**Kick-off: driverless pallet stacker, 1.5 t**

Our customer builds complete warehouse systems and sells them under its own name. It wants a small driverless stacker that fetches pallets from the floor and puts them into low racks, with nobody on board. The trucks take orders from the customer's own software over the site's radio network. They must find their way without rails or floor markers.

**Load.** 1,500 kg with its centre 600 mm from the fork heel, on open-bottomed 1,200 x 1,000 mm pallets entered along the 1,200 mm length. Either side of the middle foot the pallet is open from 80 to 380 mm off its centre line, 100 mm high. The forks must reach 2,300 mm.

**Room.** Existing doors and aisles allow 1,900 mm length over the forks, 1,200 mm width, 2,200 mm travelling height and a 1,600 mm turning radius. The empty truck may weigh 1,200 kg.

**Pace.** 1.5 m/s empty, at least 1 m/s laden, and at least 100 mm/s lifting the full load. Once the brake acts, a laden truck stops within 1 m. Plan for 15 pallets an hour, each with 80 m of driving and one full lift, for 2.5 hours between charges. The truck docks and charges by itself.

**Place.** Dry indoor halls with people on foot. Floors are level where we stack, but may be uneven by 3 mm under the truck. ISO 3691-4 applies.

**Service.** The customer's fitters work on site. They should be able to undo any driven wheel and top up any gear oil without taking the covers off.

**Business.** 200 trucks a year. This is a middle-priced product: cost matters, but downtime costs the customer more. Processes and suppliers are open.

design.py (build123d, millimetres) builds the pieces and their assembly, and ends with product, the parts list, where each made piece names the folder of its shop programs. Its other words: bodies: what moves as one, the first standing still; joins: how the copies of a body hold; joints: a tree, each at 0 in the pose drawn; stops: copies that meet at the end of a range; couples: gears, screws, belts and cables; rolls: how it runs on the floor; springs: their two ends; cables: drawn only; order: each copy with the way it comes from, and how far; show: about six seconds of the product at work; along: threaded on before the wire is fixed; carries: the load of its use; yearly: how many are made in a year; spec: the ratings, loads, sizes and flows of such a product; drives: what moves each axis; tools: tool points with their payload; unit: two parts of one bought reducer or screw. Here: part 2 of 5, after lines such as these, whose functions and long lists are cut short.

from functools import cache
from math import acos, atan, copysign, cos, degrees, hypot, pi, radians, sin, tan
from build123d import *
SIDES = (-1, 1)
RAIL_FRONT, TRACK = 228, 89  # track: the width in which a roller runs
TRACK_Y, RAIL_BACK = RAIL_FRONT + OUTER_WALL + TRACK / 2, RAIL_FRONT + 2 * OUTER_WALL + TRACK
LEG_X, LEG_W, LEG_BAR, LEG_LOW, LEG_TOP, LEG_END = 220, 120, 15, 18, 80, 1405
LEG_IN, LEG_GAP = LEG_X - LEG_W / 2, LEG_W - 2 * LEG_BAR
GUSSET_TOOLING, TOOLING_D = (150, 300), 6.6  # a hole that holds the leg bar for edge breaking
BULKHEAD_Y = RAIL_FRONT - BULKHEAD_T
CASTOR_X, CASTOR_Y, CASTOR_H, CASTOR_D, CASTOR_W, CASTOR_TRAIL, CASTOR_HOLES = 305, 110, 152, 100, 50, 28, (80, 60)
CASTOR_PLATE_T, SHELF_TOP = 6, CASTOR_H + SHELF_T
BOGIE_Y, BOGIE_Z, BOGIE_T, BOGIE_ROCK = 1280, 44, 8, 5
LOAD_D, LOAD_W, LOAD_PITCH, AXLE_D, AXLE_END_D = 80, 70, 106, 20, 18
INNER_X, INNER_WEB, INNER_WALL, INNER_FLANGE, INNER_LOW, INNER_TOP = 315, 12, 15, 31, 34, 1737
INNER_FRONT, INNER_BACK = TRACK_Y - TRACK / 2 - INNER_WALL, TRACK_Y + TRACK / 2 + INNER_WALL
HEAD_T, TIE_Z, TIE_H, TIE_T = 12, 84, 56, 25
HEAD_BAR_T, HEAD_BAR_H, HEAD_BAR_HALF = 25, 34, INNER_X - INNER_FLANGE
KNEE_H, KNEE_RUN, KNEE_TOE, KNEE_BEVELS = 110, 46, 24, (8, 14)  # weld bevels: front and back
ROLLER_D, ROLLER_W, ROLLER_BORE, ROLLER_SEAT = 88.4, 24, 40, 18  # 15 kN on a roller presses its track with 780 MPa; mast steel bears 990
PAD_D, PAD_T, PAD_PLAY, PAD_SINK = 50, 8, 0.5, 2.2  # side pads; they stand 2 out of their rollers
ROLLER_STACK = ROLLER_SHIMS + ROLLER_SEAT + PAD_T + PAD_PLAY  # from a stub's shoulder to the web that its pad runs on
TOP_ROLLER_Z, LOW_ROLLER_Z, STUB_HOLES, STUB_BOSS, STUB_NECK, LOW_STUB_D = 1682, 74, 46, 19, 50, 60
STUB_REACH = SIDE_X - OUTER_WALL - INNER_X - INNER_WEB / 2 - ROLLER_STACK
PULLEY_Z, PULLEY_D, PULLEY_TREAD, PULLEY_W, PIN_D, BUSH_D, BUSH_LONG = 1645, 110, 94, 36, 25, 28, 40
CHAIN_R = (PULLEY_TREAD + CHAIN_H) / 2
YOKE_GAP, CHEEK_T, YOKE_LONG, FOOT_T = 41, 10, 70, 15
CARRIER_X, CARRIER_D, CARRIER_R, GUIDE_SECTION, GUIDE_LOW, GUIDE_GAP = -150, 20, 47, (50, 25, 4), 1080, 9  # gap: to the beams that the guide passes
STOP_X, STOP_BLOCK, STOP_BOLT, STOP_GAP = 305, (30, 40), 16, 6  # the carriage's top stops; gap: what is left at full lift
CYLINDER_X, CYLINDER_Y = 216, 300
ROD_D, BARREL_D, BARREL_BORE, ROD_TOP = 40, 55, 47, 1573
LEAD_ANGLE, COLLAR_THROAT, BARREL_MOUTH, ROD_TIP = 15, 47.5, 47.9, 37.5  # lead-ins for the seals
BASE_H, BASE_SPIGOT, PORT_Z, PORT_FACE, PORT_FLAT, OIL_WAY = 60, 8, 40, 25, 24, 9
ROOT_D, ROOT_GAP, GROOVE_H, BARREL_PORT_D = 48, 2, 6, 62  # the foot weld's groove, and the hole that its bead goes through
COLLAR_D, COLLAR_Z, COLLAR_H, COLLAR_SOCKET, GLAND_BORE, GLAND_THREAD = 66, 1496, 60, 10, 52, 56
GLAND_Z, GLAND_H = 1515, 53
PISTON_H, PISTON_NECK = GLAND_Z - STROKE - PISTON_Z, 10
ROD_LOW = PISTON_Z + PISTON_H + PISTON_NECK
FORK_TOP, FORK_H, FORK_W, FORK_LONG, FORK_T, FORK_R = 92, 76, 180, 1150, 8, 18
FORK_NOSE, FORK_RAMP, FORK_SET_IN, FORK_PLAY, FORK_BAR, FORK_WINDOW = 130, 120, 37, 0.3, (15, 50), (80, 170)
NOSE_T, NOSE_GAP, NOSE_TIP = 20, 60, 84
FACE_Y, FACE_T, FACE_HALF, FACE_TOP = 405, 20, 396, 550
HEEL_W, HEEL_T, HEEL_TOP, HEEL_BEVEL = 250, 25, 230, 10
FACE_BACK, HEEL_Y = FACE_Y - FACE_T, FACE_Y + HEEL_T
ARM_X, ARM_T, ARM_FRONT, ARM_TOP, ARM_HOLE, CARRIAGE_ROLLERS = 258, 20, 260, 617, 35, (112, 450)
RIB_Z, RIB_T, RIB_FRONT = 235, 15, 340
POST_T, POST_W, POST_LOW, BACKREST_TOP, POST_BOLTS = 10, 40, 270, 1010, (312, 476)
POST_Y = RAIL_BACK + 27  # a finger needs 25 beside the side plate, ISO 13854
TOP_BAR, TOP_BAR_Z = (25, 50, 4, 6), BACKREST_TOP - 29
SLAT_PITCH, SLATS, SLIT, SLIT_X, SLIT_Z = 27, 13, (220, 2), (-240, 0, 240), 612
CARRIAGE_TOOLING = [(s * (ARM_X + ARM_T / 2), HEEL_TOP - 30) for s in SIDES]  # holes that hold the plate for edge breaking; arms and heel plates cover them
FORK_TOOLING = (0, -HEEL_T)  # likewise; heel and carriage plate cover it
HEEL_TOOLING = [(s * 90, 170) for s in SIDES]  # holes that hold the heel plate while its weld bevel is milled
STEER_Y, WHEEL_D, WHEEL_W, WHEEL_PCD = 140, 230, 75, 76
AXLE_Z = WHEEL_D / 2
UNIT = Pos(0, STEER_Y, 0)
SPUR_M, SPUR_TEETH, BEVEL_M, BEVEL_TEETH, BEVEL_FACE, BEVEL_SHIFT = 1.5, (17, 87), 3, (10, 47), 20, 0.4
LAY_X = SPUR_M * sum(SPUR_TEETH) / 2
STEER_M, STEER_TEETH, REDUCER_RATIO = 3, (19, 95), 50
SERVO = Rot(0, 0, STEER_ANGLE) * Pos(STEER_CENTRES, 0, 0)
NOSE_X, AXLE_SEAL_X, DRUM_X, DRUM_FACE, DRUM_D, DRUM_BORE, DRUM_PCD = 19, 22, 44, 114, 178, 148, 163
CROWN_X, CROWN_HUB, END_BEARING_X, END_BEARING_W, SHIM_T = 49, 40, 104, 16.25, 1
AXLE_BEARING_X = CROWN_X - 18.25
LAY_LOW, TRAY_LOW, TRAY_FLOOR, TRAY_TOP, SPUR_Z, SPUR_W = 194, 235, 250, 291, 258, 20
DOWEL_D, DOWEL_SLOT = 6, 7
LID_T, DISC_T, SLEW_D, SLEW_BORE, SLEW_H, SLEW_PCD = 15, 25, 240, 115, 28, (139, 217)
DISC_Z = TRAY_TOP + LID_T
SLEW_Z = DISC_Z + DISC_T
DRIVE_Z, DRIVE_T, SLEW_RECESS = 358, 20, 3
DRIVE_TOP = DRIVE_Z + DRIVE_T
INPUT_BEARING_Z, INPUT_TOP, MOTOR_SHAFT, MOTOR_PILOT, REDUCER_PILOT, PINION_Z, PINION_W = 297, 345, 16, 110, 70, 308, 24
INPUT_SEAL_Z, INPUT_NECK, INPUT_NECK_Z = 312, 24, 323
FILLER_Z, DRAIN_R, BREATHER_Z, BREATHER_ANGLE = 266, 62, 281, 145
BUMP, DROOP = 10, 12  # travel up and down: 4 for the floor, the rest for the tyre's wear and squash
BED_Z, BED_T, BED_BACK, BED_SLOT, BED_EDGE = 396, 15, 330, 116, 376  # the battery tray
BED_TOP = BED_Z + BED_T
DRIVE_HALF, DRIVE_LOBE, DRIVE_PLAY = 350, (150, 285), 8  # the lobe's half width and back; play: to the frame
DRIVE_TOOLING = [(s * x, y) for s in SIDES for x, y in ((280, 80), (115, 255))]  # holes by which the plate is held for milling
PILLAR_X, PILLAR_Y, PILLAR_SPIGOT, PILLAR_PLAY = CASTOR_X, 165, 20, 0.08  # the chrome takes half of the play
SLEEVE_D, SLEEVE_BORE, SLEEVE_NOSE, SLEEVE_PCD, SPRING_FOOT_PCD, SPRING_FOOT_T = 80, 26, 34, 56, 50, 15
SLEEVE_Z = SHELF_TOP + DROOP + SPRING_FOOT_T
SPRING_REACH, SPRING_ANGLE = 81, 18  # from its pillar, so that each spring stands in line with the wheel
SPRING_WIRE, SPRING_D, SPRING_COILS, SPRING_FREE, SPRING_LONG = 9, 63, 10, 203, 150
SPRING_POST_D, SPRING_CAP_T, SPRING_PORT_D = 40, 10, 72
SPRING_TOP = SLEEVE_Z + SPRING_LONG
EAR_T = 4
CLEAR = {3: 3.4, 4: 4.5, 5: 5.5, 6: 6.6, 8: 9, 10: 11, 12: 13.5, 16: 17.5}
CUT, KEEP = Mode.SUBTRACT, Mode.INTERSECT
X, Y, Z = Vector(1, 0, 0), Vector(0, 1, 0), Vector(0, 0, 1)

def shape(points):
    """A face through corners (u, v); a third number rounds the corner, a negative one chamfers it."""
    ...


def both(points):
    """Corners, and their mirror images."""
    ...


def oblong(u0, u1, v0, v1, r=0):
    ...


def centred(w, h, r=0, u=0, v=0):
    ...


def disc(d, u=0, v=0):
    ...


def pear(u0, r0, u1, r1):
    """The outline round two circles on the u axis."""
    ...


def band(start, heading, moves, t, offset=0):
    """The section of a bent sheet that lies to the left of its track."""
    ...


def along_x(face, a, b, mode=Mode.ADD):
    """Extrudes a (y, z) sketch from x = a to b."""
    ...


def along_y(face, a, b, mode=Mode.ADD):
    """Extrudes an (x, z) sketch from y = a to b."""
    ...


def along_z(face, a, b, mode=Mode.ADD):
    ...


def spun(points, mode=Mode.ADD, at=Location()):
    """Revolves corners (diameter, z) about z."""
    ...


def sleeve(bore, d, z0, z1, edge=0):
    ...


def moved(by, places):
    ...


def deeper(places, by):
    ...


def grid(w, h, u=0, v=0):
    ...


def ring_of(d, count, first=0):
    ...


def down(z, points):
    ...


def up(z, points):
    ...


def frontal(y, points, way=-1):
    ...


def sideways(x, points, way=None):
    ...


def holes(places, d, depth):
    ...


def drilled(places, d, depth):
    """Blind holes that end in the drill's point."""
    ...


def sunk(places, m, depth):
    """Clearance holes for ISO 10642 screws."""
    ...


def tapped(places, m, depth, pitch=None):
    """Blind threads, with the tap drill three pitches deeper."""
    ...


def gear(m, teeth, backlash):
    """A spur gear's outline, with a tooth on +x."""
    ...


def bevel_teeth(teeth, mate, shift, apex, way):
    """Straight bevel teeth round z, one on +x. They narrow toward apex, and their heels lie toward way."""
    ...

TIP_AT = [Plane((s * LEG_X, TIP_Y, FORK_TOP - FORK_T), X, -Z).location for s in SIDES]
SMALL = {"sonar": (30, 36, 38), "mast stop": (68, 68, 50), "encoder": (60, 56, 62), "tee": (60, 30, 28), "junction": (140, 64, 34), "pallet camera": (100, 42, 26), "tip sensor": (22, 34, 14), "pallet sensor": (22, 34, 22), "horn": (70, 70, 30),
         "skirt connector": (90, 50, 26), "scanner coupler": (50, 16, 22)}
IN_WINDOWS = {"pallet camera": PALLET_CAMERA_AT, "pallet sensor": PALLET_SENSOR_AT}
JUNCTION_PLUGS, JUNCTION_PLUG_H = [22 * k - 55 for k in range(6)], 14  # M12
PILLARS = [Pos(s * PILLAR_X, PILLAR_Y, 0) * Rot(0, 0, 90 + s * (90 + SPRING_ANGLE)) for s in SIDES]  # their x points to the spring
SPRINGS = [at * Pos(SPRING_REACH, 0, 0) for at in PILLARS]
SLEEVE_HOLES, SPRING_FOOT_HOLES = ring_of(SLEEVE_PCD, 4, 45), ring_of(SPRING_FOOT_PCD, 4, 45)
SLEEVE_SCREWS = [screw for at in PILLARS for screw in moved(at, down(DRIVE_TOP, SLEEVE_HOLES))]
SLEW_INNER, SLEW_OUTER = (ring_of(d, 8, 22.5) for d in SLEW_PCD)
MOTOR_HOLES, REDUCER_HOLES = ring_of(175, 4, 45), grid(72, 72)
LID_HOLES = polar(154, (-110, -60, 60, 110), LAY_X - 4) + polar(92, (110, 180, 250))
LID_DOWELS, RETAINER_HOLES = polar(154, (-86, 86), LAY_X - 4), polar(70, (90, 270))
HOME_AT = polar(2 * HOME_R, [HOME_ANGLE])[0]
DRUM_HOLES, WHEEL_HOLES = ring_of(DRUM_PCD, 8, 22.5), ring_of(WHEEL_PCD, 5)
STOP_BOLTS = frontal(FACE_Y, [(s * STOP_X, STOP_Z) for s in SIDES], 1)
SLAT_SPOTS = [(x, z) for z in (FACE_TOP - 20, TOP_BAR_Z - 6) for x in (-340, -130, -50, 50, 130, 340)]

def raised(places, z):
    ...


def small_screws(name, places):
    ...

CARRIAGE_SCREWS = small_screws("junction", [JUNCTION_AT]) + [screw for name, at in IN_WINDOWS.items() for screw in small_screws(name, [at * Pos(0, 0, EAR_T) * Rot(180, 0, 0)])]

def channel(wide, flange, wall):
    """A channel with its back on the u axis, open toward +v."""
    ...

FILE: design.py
@cache
def make_roller_axle():
    """The bearings slide on; the bogie plates are pressed up to its shoulders."""
    end, tight, easy = LEG_GAP / 2 - 0.5, AXLE_END_D + 0.06, AXLE_D - 0.03
    with BuildPart() as part:
        spun([(0, -end), (tight, -end, -1), (tight, BOGIE_T - end), (easy, BOGIE_T - end), (easy, end - BOGIE_T), (tight, end - BOGIE_T), (tight, end, -1), (0, end)])
    return part.part


@cache
def make_load_roller():
    with BuildPart() as part:
        spun([(29, -LOAD_W / 2 + 1), (56, -LOAD_W / 2 + 1), (56, -LOAD_W / 2), (LOAD_D, -LOAD_W / 2, 4), (LOAD_D, LOAD_W / 2, 4), (56, LOAD_W / 2), (56, LOAD_W / 2 - 1), (29, LOAD_W / 2 - 1)])
    return part.part


@cache
def make_load_roller_sleeve():
    """The inner rings of the roller's two 6204 bearings, and their spacer."""
    end = LEG_GAP / 2 - BOGIE_T - 0.6
    with BuildPart() as part:
        sleeve(AXLE_D, 28.9, -end, end)
    return part.part


CASTOR_HEAD = CASTOR_H - CASTOR_PLATE_T


@cache
def make_castor_plate():
    """Its boss is the inner ring of the swivel bearing."""
    with BuildPart() as part:
        along_z(centred(104, 84, 10), CASTOR_HEAD, CASTOR_H)
        spun([(0, CASTOR_HEAD - 16), (56, CASTOR_HEAD - 16), (56, CASTOR_HEAD - 8), (40, CASTOR_HEAD - 8), (40, CASTOR_HEAD), (0, CASTOR_HEAD)])
        holes(down(CASTOR_H, grid(*CASTOR_HOLES)), CLEAR[10], CASTOR_PLATE_T)
    return part.part


@cache
def make_castor_fork():
    top, w = CASTOR_HEAD - 0.1, CASTOR_W / 2
    with BuildPart() as part:
        spun([(0, top - 26), (76, top - 26), (76, top, -3), (40.2, top), (40.2, top - 7.8), (56.2, top - 7.8), (56.2, top - 16), (0, top - 16)])
        for s in SIDES:
            along_x(shape([(-20, top - 24), (CASTOR_TRAIL - 10, 32, 14), (CASTOR_TRAIL + 18, 36, 14), (20, top - 24)]), s * (w + 1), s * (w + 6))
        along_x(disc(15, CASTOR_TRAIL, CASTOR_D / 2), -w - 6.5, w + 6.5)
    return part.part


@cache
def make_castor_wheel():
    w = CASTOR_W / 2
    with BuildPart() as part:
        spun([(15.1, -w - 0.8), (36, -w - 0.8), (40, 8 - w), (70, 8 - w), (74, -w), (CASTOR_D, -w, 6), (CASTOR_D, w, 6), (74, w), (70, w - 8), (40, w - 8), (36, w + 0.8), (15.1, w + 0.8)])
    return part.part


# ================================================================ inner mast
@cache
def make_inner_rail():
    """One rolled I-profile: its tracks have their width from the mill, and no seam runs along them."""
    track, back = TRACK / 2, TRACK / 2 + INNER_WALL
    with BuildPart() as part:
        along_z(shape(both([(INNER_FLANGE, -back), (INNER_FLANGE, -track), (INNER_WEB / 2, -track, 2), (INNER_WEB / 2, track, 2), (INNER_FLANGE, track), (INNER_FLANGE, back)])), INNER_LOW, INNER_TOP)
    return part.part


@cache
def make_stop_block():
    """On the back of an inner rail. The carriage's stop bolt meets it while the upper roller's centre is still 31 inside the track"""
    wide, high = STOP_BLOCK
    with BuildPart() as part:
        along_y(oblong(-wide / 2, wide / 2, INNER_TOP - high, INNER_TOP), INNER_BACK, INNER_BACK + TIE_T)
    return part.part


def make_mast_head():
    """It lies on the rails' ends, and is welded to both flanges and the web, all round the outer track. It is notched, so that the carriage's arms and rollers pass."""
    out, web, flange, notch = INNER_X + INNER_FLANGE, INNER_X - INNER_WEB / 2, INNER_FRONT + INNER_WALL - 1, ARM_X - 5
    with BuildPart() as part:
        along_z(shape(both([(out, INNER_FRONT, 3), (out, INNER_BACK, 3), (web + 1, INNER_BACK), (web + 1, flange, 3), (HEAD_BAR_HALF - 4, flange), (HEAD_BAR_HALF - 15, INNER_FRONT + HEAD_BAR_T),
                            (notch, INNER_FRONT + HEAD_BAR_T, 8), (notch, CYLINDER_Y + YOKE_LONG / 2, 4)])), INNER_TOP, INNER_TOP + HEAD_T)
        holes(down(INNER_TOP + HEAD_T, [(s * CYLINDER_X, CYLINDER_Y) for s in SIDES]), 30, HEAD_T)  # for the rod screws
    return part.part


def make_head_bar(bevelled=True):
    """Under the head's front edge; its knees take the racking into the front flanges, through double-bevel welds"""
    half, low, toe, back = HEAD_BAR_HALF, INNER_TOP - HEAD_BAR_H, INNER_TOP - KNEE_H, INNER_FRONT + HEAD_BAR_T
    with BuildPart() as part:
        along_y(shape(both([(half - KNEE_RUN, low, 12), (half - KNEE_TOE, toe, 6), (half, toe), (half, INNER_TOP)])), INNER_FRONT, back)
        if bevelled:
            along_z(shape(both([(half, INNER_FRONT, -KNEE_BEVELS[0]), (half, back, -KNEE_BEVELS[1])])), toe, INNER_TOP, KEEP)
    return part.part


def make_mast_tie():
    """Keeps the rails from twisting under the low rollers."""
    with BuildPart() as part:
        along_y(centred(2 * (INNER_X + INNER_FLANGE - 10), TIE_H, 0, 0, TIE_Z + TIE_H / 2), INNER_BACK, INNER_BACK + TIE_T)
    return part.part


@cache
def make_yoke_cheek():
    with BuildPart() as part:
        along_x(oblong(-YOKE_LONG / 2, YOKE_LONG / 2, ROD_TOP + FOOT_T, INNER_TOP), -CHEEK_T / 2, CHEEK_T / 2)
        holes(sideways(CHEEK_T / 2, [(0, PULLEY_Z)]), PIN_D, CHEEK_T)
        holes(frontal(-YOKE_LONG / 2, [(0, PULLEY_Z)]), 5, YOKE_LONG / 2)
    return part.part


@cache
def make_yoke_foot():
    with BuildPart() as part:
        along_z(centred(YOKE_GAP + 2 * CHEEK_T + 10, YOKE_LONG, 4), ROD_TOP, ROD_TOP + FOOT_T)
        sunk(down(ROD_TOP + FOOT_T, [(0, 0)]), 12, FOOT_T)
    return part.part


def make_carrier_guide():
    with BuildPart() as part:
        along_z(channel(*GUIDE_SECTION), GUIDE_LOW, INNER_TOP - HEAD_BAR_H)
    return part.part


def stub(root, shoulder):
    """A root, given by its corners, with a roller's seat on it and a thread for the side pad."""
    seat, end = ROLLER_BORE + 0.02, shoulder + ROLLER_SEAT
    spun([*root, (STUB_NECK, shoulder), (seat, shoulder), (seat, end, -1), (0, end)])
    tapped(down(end, [(0, 0)]), 6, 16)


@cache
def make_roller_stub():
    """Bolted into the outer rail, with its boss against the flange that takes the load."""
    with BuildPart() as part:
        stub([(0, 0), (TRACK - 0.5, 0, -1), (TRACK - 0.5, STUB_BOSS, -1), (STUB_NECK, STUB_BOSS, 1)], STUB_REACH)
        holes(up(0, grid(STUB_HOLES, STUB_HOLES)), 10, STUB_BOSS)
    return part.part


@cache
def make_low_stub():
    """Welded on the inner rail's web, below the stretch on which rollers run"""
    with BuildPart() as part:
        stub([(0, 0), (LOW_STUB_D, 0, -1), (LOW_STUB_D, STUB_BOSS, -1), (STUB_NECK, STUB_BOSS, 1)], STUB_REACH)
    return part.part


@cache
def make_mast_roller():
    """The outer ring with its rollers; the side pad lies in its face."""
    race, inside = ROLLER_BORE + 0.4 * (ROLLER_D - ROLLER_BORE) + 0.1, ROLLER_SEAT
    with BuildPart() as part:
        spun([(race, 0), (ROLLER_D, 0, 1), (ROLLER_D, ROLLER_W, 2), (68, ROLLER_W), (68, inside), (race, inside), (race, 0.75 * inside), (race - 3, inside / 2), (race, 0.25 * inside)])
    return part.part


@cache
def make_side_pad():
    """Keeps a roller on its stub, and takes the side thrust on the rail's web. The shims under it are as high as those behind the roller; it may wear by 1.5"""
    mouth = 13.5 + 2 * PAD_SINK
    with BuildPart() as part:
        spun([(CLEAR[6], 0), (PAD_D, 0), (PAD_D, PAD_T, -1), (mouth, PAD_T), (CLEAR[6], PAD_T - (mouth - CLEAR[6]) / 2)])
    return part.part


@cache
def make_chain_pulley():
    w = PULLEY_W / 2
    with BuildPart() as part:
        spun([(BUSH_D, -w, -0.5), (PULLEY_D, -w, -1), (PULLEY_D, -12), (PULLEY_TREAD, -12), (PULLEY_TREAD, 12), (PULLEY_D, 12), (PULLEY_D, w, -1), (BUSH_D, w, -0.5)])
    return part.part


@cache
def make_pulley_bush():
    with BuildPart() as part:
        sleeve(PIN_D, BUSH_D + 0.08, -BUSH_LONG / 2, BUSH_LONG / 2, 0.3)
    return part.part


YOKE_OUT = YOKE_GAP / 2 + CHEEK_T
CARRIER_END = CYLINDER_X + CARRIER_X + PULLEY_W / 2 + 0.3
PIN_GROOVE, PIN_PLAY = 22, 0.1


def pulley_pin(head):
    """Goes in from the middle of the mast; a set screw in the outer cheek bears in its groove."""
    d, mid = PIN_D - PIN_PLAY, YOKE_OUT - CHEEK_T / 2
    with BuildPart() as part:
        spun([(0, -head - 4), (34, -head - 4, -1), (34, -head), (d, -head), (d, mid - 2.75), (PIN_GROOVE, mid - 2.75), (PIN_GROOVE, mid + 2.75), (d, mid + 2.75), (d, YOKE_OUT + 2, -1), (0, YOKE_OUT + 2)])
    return part.part


def make_pulley_pin():
    return pulley_pin(YOKE_OUT)


def make_long_pulley_pin():
    return pulley_pin(CARRIER_END)


def make_carrier_pulley():
    w, hub, tread = PULLEY_W / 2, CYLINDER_X + CARRIER_X - YOKE_OUT - 0.3, 2 * CARRIER_R - CARRIER_D
    with BuildPart() as part:
        spun([(PIN_D + 0.1, -w, -0.5), (tread + 14, -w, -1), (tread + 14, -13), (tread, -13), (tread, 13), (tread + 14, 13), (tread + 14, w, -1), (40, w), (40, hub, -1), (PIN_D + 0.1, hub, -0.5)])
    return part.part


ANCHOR_STUD, ANCHOR_EYE, ANCHOR_SET = 80, 32, 40


@cache
def make_chain_anchor():
    """The two on the mast sit on their plates. Those on the carriage stand ANCHOR_SET high, and are drawn down as the chains stretch."""
    with BuildPart() as part:
        spun([(0, -ANCHOR_STUD), (16, -ANCHOR_STUD, -1), (16, 0), (0, 0)])
        along_x(shape([(-9, 0), (9, 0), (9, ANCHOR_EYE + 9, 9), (-9, ANCHOR_EYE + 9, 9)]), -11, 11)
        for s in SIDES:
            along_x(oblong(-10, 10, ANCHOR_EYE - 12, ANCHOR_EYE + 10), s * 2.5, s * 7, CUT)
        along_x(disc(6, 0, ANCHOR_EYE), -13, 13)
    return part.part


# ================================================================ lift cylinders
@cache
def make_cylinder_base():
    """With the barrel's square end it forms a single-bevel groove through the whole wall. The barrel stands on a ledge that the root run melts, and the spigot backs the root."""
    with BuildPart() as part:
        spun([(0, 0), (BARREL_D, 0, -1), (BARREL_D, BASE_H - GROOVE_H), (ROOT_D, BASE_H - ROOT_GAP), (ROOT_D, BASE_H), (BARREL_BORE - 0.3, BASE_H), (BARREL_BORE - 0.3, BASE_H + BASE_SPIGOT, -1), (0, BASE_H + BASE_SPIGOT)])
        tapped(up(0, [(0, 0)]), 10, 17)
        drilled(down(BASE_H + BASE_SPIGOT, [(0, 0)]), OIL_WAY, BASE_H + BASE_SPIGOT - PORT_Z + 5)
        along_y(centred(BARREL_D, PORT_FLAT, 0, 0, PORT_Z), -BARREL_D, -PORT_FACE, CUT)  # the valve's sealing ring sits on this flat
        tapped(frontal(-PORT_FACE, [(0, PORT_Z)]), 14, 16.5, 1.5)  # port M14 x 1.5, ISO 9974
    return part.part


def lead_in(small, large):
    return (large - small) / 2 / tan(radians(LEAD_ANGLE))


@cache
def make_barrel():
    low, top = LEG_TOP + BASE_H, COLLAR_Z + COLLAR_SOCKET
    with BuildPart() as part:
        spun([(BARREL_BORE, low), (BARREL_D, low), (BARREL_D, top), (BARREL_MOUTH, top), (BARREL_BORE, top - lead_in(BARREL_BORE, BARREL_MOUTH))])
    return part.part


@cache
def make_cylinder_collar():
    """Its cone closes the piston's seal, and its throat covers the barrel's edge."""
    socket, relief = BARREL_D + 0.3, COLLAR_H - 25
    with BuildPart() as part:
        spun([(socket, 0), (COLLAR_D, 0, -1), (COLLAR_D, COLLAR_H, -0.5), (GLAND_THREAD, COLLAR_H), (GLAND_THREAD, relief + 5), (GLAND_THREAD + 0.6, relief + 5), (GLAND_THREAD + 0.6, relief),
              (GLAND_BORE, relief, -1), (GLAND_BORE, COLLAR_SOCKET + 0.5 + lead_in(COLLAR_THROAT, GLAND_BORE)), (COLLAR_THROAT, COLLAR_SOCKET + 0.5), (COLLAR_THROAT, COLLAR_SOCKET), (socket, COLLAR_SOCKET)])
        holes(frontal(COLLAR_D / 2, [(0, COLLAR_SOCKET + 6)], 1), 3, 10)  # vents the rod side
    return part.part


GLAND_SEAT = COLLAR_Z + COLLAR_H - GLAND_Z
O_RING_Z, ROD_GUIDE_Z, ROD_SEAL_Z, WIPER_Z = 8, 14, 30, GLAND_H - 5
GUIDE_W, GUIDE_T = 9.7, 1.5  # grooves for guide strip


@cache
def make_gland():
    bore, pilot, guide = ROD_D + 0.5, GLAND_BORE - 0.06, ROD_D + 2 * GUIDE_T
    with BuildPart() as part:
        spun([(bore, 0, -0.5), (pilot, 0, -1), (pilot, O_RING_Z - 1.7), (48, O_RING_Z - 1.7), (48, O_RING_Z + 1.7), (pilot, O_RING_Z + 1.7), (pilot, GLAND_SEAT - 20), (GLAND_THREAD, GLAND_SEAT - 20, -1.2),
              (GLAND_THREAD, GLAND_SEAT - 4), (53, GLAND_SEAT - 4), (53, GLAND_SEAT), (COLLAR_D, GLAND_SEAT), (COLLAR_D, GLAND_H, -1), (48, GLAND_H), (48, WIPER_Z), (bore, WIPER_Z),
              (bore, ROD_SEAL_Z + 6), (47, ROD_SEAL_Z + 6), (47, ROD_SEAL_Z), (bore, ROD_SEAL_Z), (bore, ROD_GUIDE_Z + GUIDE_W), (guide, ROD_GUIDE_Z + GUIDE_W), (guide, ROD_GUIDE_Z), (bore, ROD_GUIDE_Z)])
        drilled(sideways(COLLAR_D / 2, [(0, GLAND_SEAT + 6)]) + sideways(-COLLAR_D / 2, [(0, GLAND_SEAT + 6)]), 5, 5)  # hook spanner
    return part.part


@cache
def seal(bore, d, width):
    with BuildPart() as part:
        spun([(bore - 0.4, 0), (d, 0), (d, width), (bore + 1, width), (bore, width / 2)])
    return part.part


@cache
def o_ring(bore, cord):
    with BuildPart() as part:
        Torus((bore + cord) / 2, cord / 2)
    return part.part


@cache
def make_piston_rod():
    with BuildPart() as part:
        spun([(0, ROD_LOW), (ROD_D, ROD_LOW), (ROD_D, ROD_TOP - lead_in(ROD_TIP, ROD_D)), (ROD_TIP, ROD_TOP), (0, ROD_TOP)])
        tapped(down(ROD_TOP, [(0, 0)]), 12, 24)
        tapped(up(ROD_LOW, [(0, 0)]), 20, 34)
    return part.part


PISTON_TOP, PISTON_GROOVE, PISTON_GUIDE_Z = PISTON_H + PISTON_NECK, (39, 8, 15), 21


@cache
def make_piston():
    """Its long skirt ends the stroke against the gland."""
    land, guide, (groove, low, high) = BARREL_BORE - 0.6, BARREL_BORE - 2 * GUIDE_T, PISTON_GROOVE
    with BuildPart() as part:
        spun([(0, 2), (32, 2), (32, 0), (land, 0, -1), (land, low), (groove, low), (groove, high), (land, high), (land, PISTON_GUIDE_Z), (guide, PISTON_GUIDE_Z), (guide, PISTON_GUIDE_Z + GUIDE_W),
              (land, PISTON_GUIDE_Z + GUIDE_W), (land, 35), (45, 36), (45, PISTON_H, -0.5), (ROD_D - 1, PISTON_H), (ROD_D - 1, PISTON_TOP, -0.5),
              (16, PISTON_TOP), (16, PISTON_TOP + 5), (20, PISTON_TOP + 5), (20, PISTON_TOP + 30, -1.5), (0, PISTON_TOP + 30)])
    return part.part


@cache
def make_burst_valve():
    with BuildPart() as part:
        spun([(6, -12), (14, -12, -1), (14, 0), (20, 0), (20, 30, -2), (0, 30), (0, 22), (6, 22)])
        along_y(disc(14, 0, 18), 0, 22)
        along_y(disc(6, 0, 18), 0, 22, CUT)
    return part.part


# ================================================================ carriage
FORK_LOW, FORK_END, NOTCH_HALF, NOTCH_R = FORK_TOP - FORK_H, FORK_LONG - FORK_NOSE, FORK_W / 2 + FORK_PLAY, FORK_R + FORK_T


def make_carriage_plate():
    inner, outer = LEG_X - NOTCH_HALF, LEG_X + NOTCH_HALF
    with BuildPart() as part:
        along_y(shape(both([(inner, FORK_LOW), (inner, FORK_TOP, NOTCH_R), (outer, FORK_TOP, NOTCH_R), (outer, FORK_LOW), (FACE_HALF, FORK_LOW, 10), (FACE_HALF, FACE_TOP, 10)])), FACE_BACK, FACE_Y)
        along_y(centred(300, 20, 10, 0, 402), FACE_BACK, FACE_Y, CUT)
        for name, at in IN_WINDOWS.items():
            along_y(centred(*[size + 2 for size in SMALL[name][:2]], 4, at.position.X, at.position.Z), FACE_BACK, FACE_Y, CUT)
        holes(STOP_BOLTS, STOP_BOLT, FACE_T)
        holes(frontal(FACE_BACK, CARRIAGE_TOOLING), TOOLING_D, FACE_T)
        for side in SIDES:
            tapped(sideways(side * FACE_HALF, [(FACE_Y - FACE_T / 2, z) for z in POST_BOLTS]), 10, 20)
        tapped(frontal(FACE_BACK, SLAT_SPOTS[:6]), 4, 8)
        tapped(deeper(CARRIAGE_SCREWS, EAR_T), 4, 8)
    return part.part


@cache
def make_heel_plate(bevelled=True):
    """Welded on all round, it doubles the carriage plate where the fork goes through both. Toward the load its notch is bevelled for the fork's weld"""
    with BuildPart() as part:
        along_y(shape(both([(NOTCH_HALF, FORK_TOP, NOTCH_R), (NOTCH_HALF, FORK_LOW), (HEEL_W / 2, FORK_LOW, 6), (HEEL_W / 2, HEEL_TOP, 30)])), -HEEL_T / 2, HEEL_T / 2)
        holes(frontal(-HEEL_T / 2, HEEL_TOOLING), TOOLING_D, HEEL_T)
        if bevelled:
            rim = part.edges().group_by(Axis.Y)[-1]
            chamfer(rim.filter_by_position(Axis.X, -NOTCH_HALF - 1, NOTCH_HALF + 1).filter_by_position(Axis.Z, FORK_LOW, FORK_TOP + 1), HEEL_BEVEL)
    return part.part


@cache
def make_carriage_arm():
    """When the forks are down it stands on the leg, and its step clears the inner mast's tie."""
    low, slot = LEG_TOP, TIE_Z + TIE_H + 6
    with BuildPart() as part:
        along_x(shape([(ARM_FRONT, low, 15), (INNER_BACK - 6, low), (INNER_BACK - 6, slot, 8), (FACE_BACK, slot), (FACE_BACK, FACE_TOP - 40), (ARM_FRONT + 45, ARM_TOP, 10), (ARM_FRONT, ARM_TOP, 10)]), -ARM_T / 2, ARM_T / 2)
        holes(sideways(ARM_T / 2, [(TRACK_Y, z) for z in CARRIAGE_ROLLERS]), ARM_HOLE, ARM_T)
    return part.part


ARM_COLLAR = INNER_X - INNER_WEB / 2 - ROLLER_STACK - ARM_X - ARM_T


@cache
def make_carriage_stub():
    with BuildPart() as part:
        stub([(0, 4 - ARM_T), (ARM_HOLE - 0.3, 4 - ARM_T, -2), (ARM_HOLE - 0.3, 0), (STUB_NECK, 0)], ARM_COLLAR)
    return part.part

def make_anchor_rib():
    with BuildPart() as part:
        along_z(oblong(-ARM_X, ARM_X, RIB_FRONT, FACE_BACK), RIB_Z, RIB_Z + RIB_T)
        holes(down(RIB_Z + RIB_T, [(s * CYLINDER_X, CYLINDER_Y + CHAIN_R) for s in SIDES]), CLEAR[16], RIB_T)
        holes(down(RIB_Z + RIB_T, [(x, CYLINDER_Y + CHAIN_R + 7) for x in (-100, 0, 100)]), 22, RIB_T)  # sensor leads
        holes(down(RIB_Z + RIB_T, [(CARRIER_X, CYLINDER_Y + CARRIER_R + 7)]), 18, RIB_T)
    return part.part


def u_section(start, heading, wide, deep, r, t):
    """A channel by its outside sizes and inside radius."""
    return start, heading, [deep - r - t, (r + t, 90), wide - 2 * (r + t), (r + t, 90), deep - r - t], t


FORK_SECTION = u_section((FORK_W / 2, -FORK_H), 90, FORK_W, FORK_H, FORK_R, FORK_T)
FORK_RAMP_TOP = -FORK_T - NOSE_T - 4
TIP_HOLES = deeper(moved(Pos(-LEG_X, -HEEL_Y, -FORK_TOP), small_screws("tip sensor", TIP_AT[1:])), EAR_T)


@cache
def make_fork():
    """Its heel is at the origin; it comes down over a leg. Its root is set into heel and carriage plate, and welded at the front and at the back."""
    end, flat = FORK_END, FORK_W / 2 - FORK_R - FORK_T
    with BuildPart() as part:
        along_y(band(*FORK_SECTION), -FORK_SET_IN, end)
        along_x(shape([(end - FORK_RAMP, -FORK_H), (end, -FORK_H), (end, FORK_RAMP_TOP)]), -FORK_W, FORK_W, CUT)
        along_z(shape(both([(flat - 4, end), (flat - 24, FORK_LONG, 20)])), -FORK_T, 0)
        along_z(centred(*FORK_WINDOW, 20, 0, BOGIE_Y - HEEL_Y), -FORK_T, 0, CUT)  # the load rollers rock in this
        holes(TIP_HOLES, 4, FORK_T)
        holes(down(0, [FORK_TOOLING]), TOOLING_D, FORK_T)
    return part.part


@cache
def make_fork_bar():
    """Inside each of a fork's webs; with them the rated load bends the root with 80 MPa"""
    with BuildPart() as part:
        along_y(centred(*FORK_BAR), -FORK_SET_IN, FORK_END - FORK_RAMP)
    return part.part


@cache
def make_nose_cheek():
    with BuildPart() as part:
        along_z(shape([(NOSE_GAP / 2, FORK_END), (FORK_W / 2, FORK_END), (NOSE_TIP / 2, FORK_LONG, 12), (NOSE_GAP / 2, FORK_LONG)]), -NOSE_T / 2, NOSE_T / 2)
    return part.part


def make_junction_box():
    """Its lid has a screw in each corner; its sockets point down."""
    w, h, deep = SMALL["junction"]
    with BuildPart() as part:
        add(module(w, h, deep))
        along_z(centred(w + 2, h + 2) - centred(w - 2, h - 2, 2), deep - 7, deep - 6, CUT)
        for u, v in grid(w - 20, h - 18):
            spun([(0, deep), (9, deep), (9, deep + 2.5, 2), (0, deep + 2.5)], at=Pos(u, v))
        for u in JUNCTION_PLUGS:
            along_y(disc(14, u, deep / 2), -h / 2 - JUNCTION_PLUG_H, -h / 2)
    return part.part


@cache
def make_backrest_post():
    """The edge that passes the side plate is straight, so that no gap closes on a hand"""
    back = POST_Y + POST_W
    with BuildPart() as part:
        along_x(shape([(POST_Y, POST_LOW, 6), (back, POST_LOW, 6), (back, BACKREST_TOP, 8), (POST_Y, BACKREST_TOP + 12, 8)]), -POST_T / 2, POST_T / 2)
        holes(sideways(POST_T / 2, [(FACE_Y - FACE_T / 2, z) for z in POST_BOLTS]), CLEAR[10], POST_T)
    return part.part


def make_backrest_bar():
    deep, high, wall, r = TOP_BAR
    with BuildPart() as part:
        for inset, mode in ((0, Mode.ADD), (wall, CUT)):
            along_x(centred(deep - 2 * inset, high - 2 * inset, r - inset, FACE_BACK + deep / 2, TOP_BAR_Z), -FACE_HALF, FACE_HALF, mode)
        holes(frontal(FACE_BACK, SLAT_SPOTS[6:]), 4, wall)
    return part.part


def make_backrest_screen():
    with BuildPart() as part:
        along_y(oblong(6 - FACE_HALF, FACE_HALF - 6, SLAT_SPOTS[0][1] - 12, SLAT_SPOTS[-1][1] + 10, 5), FACE_BACK - 2, FACE_BACK)
        slits = [Plane.XZ.offset(-FACE_BACK) * centred(*SLIT, 0, x, SLIT_Z + SLAT_PITCH * k) for x in SLIT_X for k in range(SLATS)]
        extrude(slits, 2, dir=-Y, mode=CUT)
        for side in SIDES:
            along_y(centred(16, 48, 8, side * 366, 584), FACE_BACK - 2, FACE_BACK, CUT)
        holes(frontal(FACE_BACK - 2, SLAT_SPOTS), CLEAR[4], 2)
    return part.part


# ================================================================ steer-drive unit
ON_AXLE = Pos(0, 0, AXLE_Z) * Rot(0, 90, 0)
TRAY_OUT, TRAY_IN = (0, 55, LAY_X - 8, 85), (0, 38, LAY_X, 70)
LAY_BEARING_D, AXLE_BEARING_D, AXLE_SEAL_D, LID_BORE, SLEW_SEAT, DRAFT = 52, 72, 62, 41, SLEW_D + 0.05, 3
K5, N7 = 0.012, -0.02  # bearing seats on shafts and in housings
CHAMBER_FLOOR, DRUM_SEAT, LAY_CORE, AXLE_SHOULDER = CROWN_X + 1, 11, 44, AXLE_BEARING_X - SHIM_T
LEAD_IN, O_RING_LEAD = 0.8, 2  # at 45 and at 30 degrees
FILLER, DRAIN = sideways(-TRAY_OUT[1], [(0, FILLER_Z)]), down(DRUM_FACE + 10, [(DRAIN_R, 0)])  # filled to the plug, the oil wets the spur pair
BREATHER = Rot(0, 0, BREATHER_ANGLE) * sideways(TRAY_OUT[1], [(0, BREATHER_Z)])[0]


def gearbox_blank(stock=0):
    """The casting's outside; it parts at y = 0. Stock lies on the two faces that are milled."""
    lean = tan(radians(DRAFT))
    with BuildPart() as part:
        spun([(0, NOSE_X - 2), (90, NOSE_X + 2, 3), (100, DRUM_X - 3, 5), (DRUM_D, DRUM_X, 8), (DRUM_D, DRUM_FACE + stock), (0, DRUM_FACE + stock)], at=ON_AXLE)
        along_z(shape([(LAY_X + u, v, r) for u, v, r in ((35, 0, 30), (33, 48, 24), (-33, 48, 24), (-35, 0, 30), (-33, -48, 24), (33, -48, 24))]), AXLE_Z + 50, TRAY_FLOOR - 4)
        with BuildPart() as tray:
            along_z(pear(*TRAY_OUT), TRAY_LOW, TRAY_TOP + stock)
            along_x(shape([(0, TRAY_LOW), (100, TRAY_LOW + 100 * lean), (100, TRAY_TOP + 20), (-100, TRAY_TOP + 20), (-100, TRAY_LOW + 100 * lean)]), -100, 200, KEEP)
    return part.part


def gearbox_room(stock=0, prints=0):
    """The two cored chambers."""
    with BuildPart() as part:
        spun([(0, -prints), (AXLE_SEAL_D - 10, -prints), (AXLE_SEAL_D - 10, CHAMBER_FLOOR), (DRUM_BORE + 2, CHAMBER_FLOOR, 3), (DRUM_BORE + 2, DRUM_FACE - DRUM_SEAT - 2),
              (DRUM_BORE, DRUM_FACE - DRUM_SEAT - 1), (DRUM_BORE - 2 * stock, DRUM_FACE - DRUM_SEAT), (DRUM_BORE - 2 * stock, DRUM_FACE + 10 + prints), (0, DRUM_FACE + 10 + prints)], at=ON_AXLE)
        along_z(pear(*TRAY_IN), TRAY_FLOOR + stock, TRAY_TOP + 10 + prints)
        along_z(disc(LAY_CORE, LAY_X), AXLE_Z, TRAY_TOP)
    return part.part


def make_gearbox_housing():
    """The bevel mesh is set by a shim behind the axle's bearing and one under the pinion's, both picked by the teeth's contact pattern."""
    seat, c = AXLE_BEARING_D + N7, LEAD_IN
    with BuildPart() as part:
        add(gearbox_blank())
        add(gearbox_room(), mode=CUT)
        spun([(0, AXLE_SEAL_X), (AXLE_SEAL_D, AXLE_SEAL_X), (AXLE_SEAL_D, AXLE_SHOULDER, -c), (seat, AXLE_SHOULDER), (seat, CHAMBER_FLOOR - c), (seat + 2 * c, CHAMBER_FLOOR),
              (DRUM_BORE, DRUM_FACE - O_RING_LEAD), (DRUM_BORE + 2 * O_RING_LEAD * tan(radians(30)), DRUM_FACE), (0, DRUM_FACE)], CUT, ON_AXLE)
        spun([(0, LAY_LOW), (LAY_BEARING_D, LAY_LOW), (LAY_BEARING_D, TRAY_FLOOR - c), (LAY_BEARING_D + 2 * c, TRAY_FLOOR), (0, TRAY_FLOOR)], CUT, Pos(LAY_X, 0, 0))
        tapped(moved(ON_AXLE, down(DRUM_FACE, DRUM_HOLES)), 6, 12)
        tapped(down(TRAY_TOP, LID_HOLES), 6, 12)
        tapped(moved(Pos(LAY_X, 0, 0), down(TRAY_FLOOR, RETAINER_HOLES)), 6, 11)
        drilled(down(TRAY_TOP, LID_DOWELS), DOWEL_D, 10)
        holes(FILLER, 10, TRAY_OUT[1] - TRAY_IN[1] + 2)
        holes([BREATHER], 8, TRAY_OUT[1] - TRAY_IN[1] + 2)
    return part.part


def make_gearbox_lid(slotted=True):
    """One dowel locates it in a reamed hole; the other clocks it in a slot that points at the first.
    Both its faces and the threads through it are bedded in liquid gasket, which is not drawn"""
    with BuildPart() as part:
        along_z(pear(0, 82, *TRAY_OUT[2:]), TRAY_TOP, DISC_Z)
        spun([(0, TRAY_TOP), (LID_BORE, TRAY_TOP), (LID_BORE, INPUT_BEARING_Z), (47, INPUT_BEARING_Z), (47, DISC_Z), (0, DISC_Z)], CUT)
        sunk(down(DISC_Z, LID_HOLES), 6, LID_T)
        holes(down(DISC_Z, LID_DOWELS[:1]), DOWEL_D, LID_T)
        if slotted:
            along_z(centred(DOWEL_D, DOWEL_SLOT, DOWEL_D / 2, *LID_DOWELS[1]), TRAY_TOP, DISC_Z, CUT)
        holes(down(DISC_Z, SLEW_INNER), 8, LID_T)
    return part.part


def make_side_cover():
    """The shim behind its bearing is picked to set the axle's end play."""
    pilot, face, seat = DRUM_BORE - 0.06, DRUM_FACE, END_BEARING_X + END_BEARING_W + SHIM_T
    with BuildPart() as part:
        spun([(0, seat + 2), (44, seat + 2), (44, seat), (52 + N7, seat), (52 + N7, END_BEARING_X, -0.5), (pilot, END_BEARING_X, -1), (pilot, face - 6.7), (144, face - 6.7), (144, face - 3.3),
              (pilot, face - 3.3), (pilot, face), (DRUM_D - 1, face), (DRUM_D - 1, face + 10, -1), (84, face + 10), (72, face + 16), (0, face + 16)])
        sunk(down(face + 10, DRUM_HOLES), 6, 10)
        holes(DRAIN, 10, face + 10 - END_BEARING_X)
    return part.part


@cache
def make_oil_plug():
    with BuildPart() as part:
        sleeve(0, 10, -8, 0, 0.5)
        along_z(shape(ring_of(5 / cos(pi / 6), 6)), -4, 0, CUT)
    return part.part


def make_breather():
    with BuildPart() as part:
        spun([(3, -8), (8, -8, -0.5), (8, 2), (11, 2), (11, 13, 2), (0, 13), (0, 9), (3, 9)])
        along_z(shape(ring_of(11.5 / cos(pi / 6), 6)) - disc(3), 2, 6)
    return part.part


AXLE_KEY, AXLE_KEY_FLOOR, CROWN_BORE, AXLE_NUT_X = (10, 36, CROWN_X + CROWN_HUB / 2), 11, 32, CROWN_X + CROWN_HUB
AXLE_SEATS = [(45, 17, AXLE_BEARING_X), (35 + K5, AXLE_BEARING_X, CROWN_X - 0.5), (25 + K5, END_BEARING_X - 2, END_BEARING_X + 16)]  # seal, bearing, bearing: diameter, from, to


def axle_blank():
    (lip, flange, _), (near, near_from, near_to), (far, far_from, far_to), nut = *AXLE_SEATS, AXLE_NUT_X
    return [(0, -5), (49.95, -5, -1), (49.95, 5), (98, 5), (98, flange, -1), (lip, flange), (lip, near_from, -1), (near, near_from), (near, near_to, -0.5), (CROWN_BORE - 0.02, near_to), (CROWN_BORE - 0.02, nut - 1),
            (27.5, nut - 1), (27.5, nut + 2), (30, nut + 2), (30, far_from - 1.25), (27.5, far_from), (far, far_from), (far, far_to, -1), (0, far_to)]


def make_wheel_axle():
    """Two keys bear the motor's 320 N m peak."""
    with BuildPart() as part:
        spun(axle_blank())
        holes(up(5, WHEEL_HOLES), 10, 12)
        for s in SIDES:
            along_x(centred(AXLE_KEY[0], AXLE_KEY[1], AXLE_KEY[0] / 2, 0, AXLE_KEY[2]), s * AXLE_KEY_FLOOR, s * 20, CUT)
    return part.part


@cache
def key(wide, high, long):
    """DIN 6885 A, lying along z on x = 0."""
    with BuildPart() as part:
        along_x(centred(wide, long, wide / 2), 0, high)
    return part.part


def make_crown_wheel():
    teeth, mate = BEVEL_TEETH[::-1]
    with BuildPart() as part:
        spun([(CROWN_BORE, CROWN_X), (46, CROWN_X), (46, CROWN_X + 3), (139, CROWN_X + 3), (139, 58.3), (100.5, 63.7), (98, 60), (50, 60), (50, AXLE_NUT_X), (CROWN_BORE, AXLE_NUT_X)])
        add(bevel_teeth(teeth, mate, -BEVEL_SHIFT, LAY_X, -1))
        for turn in (0, 180):
            along_z(Rot(0, 0, turn) * keyway(AXLE_KEY[0], 19.3), CROWN_X, AXLE_NUT_X, CUT)
    return part.part


LAY_KEY, LAY_NUT_Z = (6, 25, TRAY_FLOOR + 14), SPUR_Z + SPUR_W
GEAR_BORE, GEAR_KEYWAY, INPUT_SLOT = 20.02, (6, 12.8), (5, 20)  # DIN 6885


def make_bevel_pinion():
    with BuildPart() as part:
        spun([(0, 166.6), (18, 166.6), (24.8, 186), (32, 188), (32, LAY_LOW - SHIM_T), (25 + K5, LAY_LOW - SHIM_T), (25 + K5, TRAY_FLOOR - 1), (20, TRAY_FLOOR - 1), (20, LAY_NUT_Z - 1), (16, LAY_NUT_Z - 1), (16, LAY_NUT_Z + 10, -1), (0, LAY_NUT_Z + 10)])
        add(bevel_teeth(*BEVEL_TEETH, BEVEL_SHIFT, AXLE_Z, 1))
        along_x(centred(LAY_KEY[0], LAY_KEY[1], LAY_KEY[0] / 2, 0, LAY_KEY[2]), 6.5, 12, CUT)
    return part.part


def spur_blank():
    tip = SPUR_M * (SPUR_TEETH[1] + 2)
    return [(GEAR_BORE, TRAY_FLOOR, -0.5), (32, TRAY_FLOOR), (32, SPUR_Z, 1.5), (tip, SPUR_Z), (tip, LAY_NUT_Z), (GEAR_BORE, LAY_NUT_Z, -0.5)]


def with_teeth(m, teeth, z0, z1):
    """Cuts the gaps of a spur gear into its blank."""
    gaps = disc(m * (teeth + 6)) - gear(m, teeth, backlash(m))
    along_z(gaps, z0, z1, CUT)


def keyway(wide, to):
    return oblong(0, to, -wide / 2, wide / 2)


def backlash(m):
    return 0.06 * m


def make_spur_gear():
    with BuildPart() as part:
        spun(spur_blank())
        with_teeth(SPUR_M, SPUR_TEETH[1], SPUR_Z, LAY_NUT_Z)
        along_z(keyway(*GEAR_KEYWAY), TRAY_FLOOR, LAY_NUT_Z, CUT)
    return part.part


def make_bearing_retainer():
    with BuildPart() as part:
        along_z(centred(66, 88, 30), 0, 3)
        holes(down(3, [(0, 0)]), 45, 3)
        holes(down(3, RETAINER_HOLES), CLEAR[6], 3)
    return part.part


def input_blank():
    tip, socket = SPUR_M * (SPUR_TEETH[0] + 2), INPUT_TOP - 30
    return [(0, SPUR_Z - 2), (tip, SPUR_Z - 2), (tip, LAY_NUT_Z + 1), (21, LAY_NUT_Z + 1), (21, INPUT_BEARING_Z - 3), (30, INPUT_BEARING_Z - 3), (30, INPUT_BEARING_Z), (25 + K5, INPUT_BEARING_Z),
            (25 + K5, INPUT_NECK_Z - 2), (INPUT_NECK, INPUT_NECK_Z), (INPUT_NECK, INPUT_TOP, -1), (MOTOR_SHAFT + 0.04, INPUT_TOP, -0.5), (MOTOR_SHAFT + 0.04, socket), (0, socket)]


def make_input_pinion():
    """Its neck lets the seal's lip pass over the key slot."""
    with BuildPart() as part:
        spun(input_blank())
        with_teeth(SPUR_M, SPUR_TEETH[0], SPUR_Z - 2, LAY_NUT_Z + 1)
        along_x(centred(INPUT_SLOT[0], 2 * INPUT_SLOT[1], INPUT_SLOT[0] / 2, 0, INPUT_TOP), 0, 14, CUT)  # takes the motor's key
    return part.part


def disc_blank():
    tip = STEER_M * (STEER_TEETH[1] + 2)
    return [(47.02, DISC_Z, -0.5), (tip, DISC_Z), (tip, SLEW_Z), (SLEW_BORE - 0.04, SLEW_Z), (SLEW_BORE - 0.04, SLEW_Z + 4, -1), (40, SLEW_Z + 4, -1),
            (40, INPUT_SEAL_Z), (37, INPUT_SEAL_Z), (37, INPUT_BEARING_Z + 12), (47.02, INPUT_BEARING_Z + 12)]


def make_steering_gear():
    with BuildPart() as part:
        spun(disc_blank())
        with_teeth(STEER_M, STEER_TEETH[1], DISC_Z, SLEW_Z)
        holes(down(SLEW_Z, SLEW_INNER), CLEAR[8], DISC_T)
        drilled(down(SLEW_Z, [HOME_AT]), 10, 3)  # the home switch's mark
    return part.part


def pinion_blank():
    tip = STEER_M * (STEER_TEETH[0] + 2)
    return [(GEAR_BORE, PINION_Z, -0.5), (tip, PINION_Z), (tip, PINION_Z + PINION_W), (GEAR_BORE, PINION_Z + PINION_W, -0.5)]


def make_steering_pinion():
    with BuildPart() as part:
        spun(pinion_blank())
        with_teeth(STEER_M, STEER_TEETH[0], PINION_Z, PINION_Z + PINION_W)
        along_z(keyway(*GEAR_KEYWAY), PINION_Z, PINION_Z + PINION_W, CUT)
    return part.part


def make_drive_plate():
    """The sleeves' screws have 0.5 of float all round; they are tightened through the battery tray once the pillars are in."""
    back, (lobe, lobe_back) = BULKHEAD_Y - DRIVE_PLAY, DRIVE_LOBE
    with BuildPart() as part:
        along_z(shape(both([(DRIVE_HALF - 110, -5, 30), (DRIVE_HALF, 100, 30), (DRIVE_HALF, back, 10), (lobe, back, 8), (lobe, lobe_back, 40)])), DRIVE_Z, DRIVE_TOP)
        holes(moved(UNIT, up(DRIVE_Z, [(0, 0)])), SLEW_SEAT, SLEW_RECESS)
        holes(moved(UNIT, down(DRIVE_TOP, [(0, 0)])), MOTOR_PILOT, DRIVE_T)
        holes(moved(UNIT * SERVO, down(DRIVE_TOP, [(0, 0)])), REDUCER_PILOT, DRIVE_T)
        holes(moved(UNIT, down(DRIVE_TOP, SLEW_OUTER)), CLEAR[8], DRIVE_T)
        holes(moved(UNIT, down(DRIVE_TOP, MOTOR_HOLES)), 8, DRIVE_T)
        holes(moved(UNIT * SERVO, down(DRIVE_TOP, REDUCER_HOLES)), 6, DRIVE_T)
        holes(moved(UNIT, down(DRIVE_TOP, [HOME_AT])), 12, DRIVE_T)
        holes(raised(PILLARS, DRIVE_TOP), SLEEVE_NOSE + 2, DRIVE_T)
        holes(raised(SPRINGS, DRIVE_TOP), SPRING_PORT_D, DRIVE_T)
        holes(SLEEVE_SCREWS, CLEAR[10], DRIVE_T)
        holes(down(DRIVE_TOP, DRIVE_TOOLING), CLEAR[6], DRIVE_T)
    return part.part


PILLAR_LOW, PILLAR_TOP, PILLAR_D = CASTOR_H + 1, BED_TOP - 1, PIN_D - PILLAR_PLAY


def pillar_blank(stock=0):
    spigot, d = PILLAR_SPIGOT - PILLAR_PLAY, PILLAR_D + 2 * stock
    return [(0, PILLAR_LOW), (spigot, PILLAR_LOW, -1), (spigot, SHELF_TOP), (d, SHELF_TOP, -0.5), (d, PILLAR_TOP, -1), (0, PILLAR_TOP)]


@cache
def make_pillar():
    """It goes in from above, and is screwed down on its shoulder; the thread in its top takes a puller."""
    with BuildPart() as part:
        spun(pillar_blank())
        tapped(up(PILLAR_LOW, [(0, 0)]) + down(PILLAR_TOP, [(0, 0)]), 8, 24)
    return part.part


SLEEVE_TOP = BED_Z - BUMP


@cache
def make_pillar_sleeve():
    """A bush sits in each end. Its nose stands through the drive plate, and is the upper stop."""
    low, high = SLEEVE_Z + BUSH_LONG, SLEEVE_TOP - BUSH_LONG
    with BuildPart() as part:
        spun([(BUSH_D, SLEEVE_Z, -0.5), (SLEEVE_D, SLEEVE_Z, -1), (SLEEVE_D, DRIVE_Z, -1), (SLEEVE_NOSE, DRIVE_Z), (SLEEVE_NOSE, SLEEVE_TOP, -0.5), (BUSH_D, SLEEVE_TOP, -0.5),
              (BUSH_D, high), (SLEEVE_BORE, high), (SLEEVE_BORE, low), (BUSH_D, low)])
        tapped(down(DRIVE_Z, SLEEVE_HOLES), 10, 18)
        tapped(up(SLEEVE_Z, SPRING_FOOT_HOLES), 8, 18)
    return part.part


@cache
def make_spring_foot():
    """The spring stands on it and pulls the sleeve down; it lands on the shelf, and is the lower stop."""
    with BuildPart() as part:
        along_z(pear(0, SLEEVE_D / 2, SPRING_REACH, SPRING_D / 2 + 5), SLEEVE_Z - SPRING_FOOT_T, SLEEVE_Z)
        holes(down(SLEEVE_Z, [(0, 0)]), PIN_D + 2, SPRING_FOOT_T)
        holes(down(SLEEVE_Z, [(SPRING_REACH, 0)]), SPRING_POST_D + 4, SPRING_FOOT_T)
        sunk(up(SLEEVE_Z - SPRING_FOOT_T, SPRING_FOOT_HOLES), 8, SPRING_FOOT_T)
    return part.part


@cache
def make_spring_post():
    with BuildPart() as part:
        sleeve(0, SPRING_POST_D, SHELF_TOP, SPRING_TOP, 1)
        tapped(up(SHELF_TOP, [(0, 0)]), 12, 24)
        tapped(down(SPRING_TOP, [(0, 0)]), 12, 54)
    return part.part


@cache
def make_spring_cap():
    """With the unit on its lower stop, the bolt grips while the spring is still free, and draws the cap down on the post."""
    with BuildPart() as part:
        along_z(disc(SPRING_D), 0, SPRING_CAP_T)
        holes(down(SPRING_CAP_T, [(0, 0)]), CLEAR[12], SPRING_CAP_T)
    return part.part


@cache
def make_drive_spring():
    with BuildPart() as part:
        sleeve(SPRING_D - 2 * SPRING_WIRE, SPRING_D, 0, SPRING_LONG)
    return part.part


@cache
def bearing_ring(bore, d, width, outer):
    """A rolling bearing's inner ring, or its outer ring with the rollers."""
    race = bore + 0.4 * (d - bore) + 0.1 * outer
    with BuildPart() as part:
        spun([(d, width, -0.3) if outer else (bore, width), (d, 0, -0.3) if outer else (bore, 0), (race, 0), (race, 0.25 * width), (race - 3, width / 2), (race, 0.75 * width), (race, width)])
    return part.part


SLEW_RACE = 178


def make_slewing_inner_ring():
    with BuildPart() as part:
        spun([(SLEW_BORE, 0, -1), (SLEW_RACE - 6, 0), (SLEW_RACE - 6, 10), (SLEW_RACE + 4, 15), (SLEW_RACE - 6, 20), (SLEW_RACE - 6, SLEW_H), (SLEW_BORE, SLEW_H, -1)])
        holes(down(SLEW_H, SLEW_INNER), CLEAR[8], SLEW_H)
        holes(down(SLEW_H, SLEW_INNER), 14, 9)
    return part.part


def make_slewing_outer_ring():
    with BuildPart() as part:
        spun([(SLEW_D, 2, -1), (SLEW_RACE - 5.8, 2), (SLEW_RACE - 5.8, 10), (SLEW_RACE + 4.2, 15), (SLEW_RACE - 5.8, 20), (SLEW_RACE - 5.8, SLEW_H + 2), (SLEW_D, SLEW_H + 2, -1)])
        holes(down(SLEW_H + 2, SLEW_OUTER), 8, SLEW_H)
    return part.part


def make_wheel_hub():
    w = WHEEL_W / 2
    with BuildPart() as part:
        spun([(50, -7), (174, -7, 5), (178, -w), (192, -w), (192, w), (178, w), (174, 5, 5), (50, 5)])
        holes(up(-7, WHEEL_HOLES), CLEAR[10], 12)
    return part.part


def make_wheel_tyre():
    w = WHEEL_W / 2
    with BuildPart() as part:
        spun([(192, -w), (WHEEL_D, 2 - w, 6), (WHEEL_D, w - 2, 6), (192, w)])
    return part.part


@cache
def make_axle_nut():
    with BuildPart() as part:
        sleeve(30, 45, 0, 12, 0.5)
        for k in range(4):
            along_z(Rot(0, 0, 90 * k) * oblong(20.5, 25, -2.5, 2.5), 0, 12, CUT)
    return part.part


MOTOR_D, MOTOR_H, BRAKE_H = 138, 230, 48


def make_traction_motor():
    """It stands on z = 0; pilot after IEC 60072."""
    with BuildPart() as part:
        along_z(centred(146, 146, 12), 0, 12)
        along_z(disc(198), 0, 12, KEEP)
        spun([(0, -4), (MOTOR_PILOT - 0.04, -4, -1), (MOTOR_PILOT - 0.04, 12), (MOTOR_D, 12), (MOTOR_D, 40), (MOTOR_D - 8, 42), (MOTOR_D - 8, MOTOR_H - 42), (MOTOR_D, MOTOR_H - 40), (MOTOR_D, MOTOR_H, -4), (0, MOTOR_H)])
        along_z(centred(70, 34, 4, 0, -76), MOTOR_H - 70, MOTOR_H - 10)  # terminal box
        spun([(0, -4), (20.1, -4), (20.1, 29.8), (80, 29.8), (80, MOTOR_H - 29.8), (20.1, MOTOR_H - 29.8), (20.1, MOTOR_H), (0, MOTOR_H)], CUT)
        holes(down(12, MOTOR_HOLES), CLEAR[8], 12)
    return part.part


def make_traction_rotor():
    tip = INPUT_TOP - 27 - DRIVE_TOP
    with BuildPart() as part:
        spun([(0, tip), (MOTOR_SHAFT, tip, -1), (MOTOR_SHAFT, -10), (20, -10), (20, 30), (79, 30), (79, MOTOR_H - 30), (20, MOTOR_H - 30), (20, MOTOR_H + BRAKE_H - 4), (0, MOTOR_H + BRAKE_H - 4)])
        along_x(centred(4.96, 18, 2.48, 0, tip + 17), 0, 10)
    return part.part


def make_traction_brake():
    with BuildPart() as part:
        spun([(20.2, 0), (118, 0), (118, 10), (112, 10), (112, 16), (118, 16), (118, BRAKE_H, -3), (20.2, BRAKE_H)])
    return part.part


def make_traction_encoder():
    with BuildPart() as part:
        sleeve(0, 58, 0, 32, 2)
    return part.part


REDUCER_H, PLANET_TOP, SUN_LOW = 120, 40, 25
SERVO_SHAFT, SERVO_ROTOR_D, SERVO_STACK, SERVO_H, SERVO_AIR_GAP = 14, 32, (28, 78), 112, 0.5


def make_steering_reducer():
    nose = PINION_Z + PINION_W + 3 - DRIVE_TOP
    with BuildPart() as part:
        along_z(centred(88, 88, 6), 0, 10)
        spun([(0, nose), (REDUCER_PILOT - 0.04, nose, -1), (REDUCER_PILOT - 0.04, 10), (80, 10), (80, REDUCER_H, -3), (0, REDUCER_H)])
        spun([(0, nose), (25.1, nose), (25.1, 19.9), (60, 19.9), (60, PLANET_TOP + 0.1), (SERVO_SHAFT + 0.1, PLANET_TOP + 0.1), (SERVO_SHAFT + 0.1, REDUCER_H), (0, REDUCER_H)], CUT)
        holes(down(10, REDUCER_HOLES), CLEAR[6], 10)
    return part.part


def make_steering_output():
    """The last planet carrier, with its keyed shaft."""
    tip, shoulder = PINION_Z + 1 - DRIVE_TOP, PINION_Z + PINION_W - DRIVE_TOP
    with BuildPart() as part:
        spun([(0, tip), (20, tip, -0.5), (20, shoulder), (25, shoulder), (25, 20), (59, 20), (59, PLANET_TOP), (SERVO_SHAFT + 0.4, PLANET_TOP), (SERVO_SHAFT + 0.4, SUN_LOW - 0.2), (0, SUN_LOW - 0.2)])
        along_x(centred(5.96, 22, 2.98, 0, tip + 11.6), 0, 12.5)
        tapped(up(tip, [(0, 0)]), 8, 16)
    return part.part
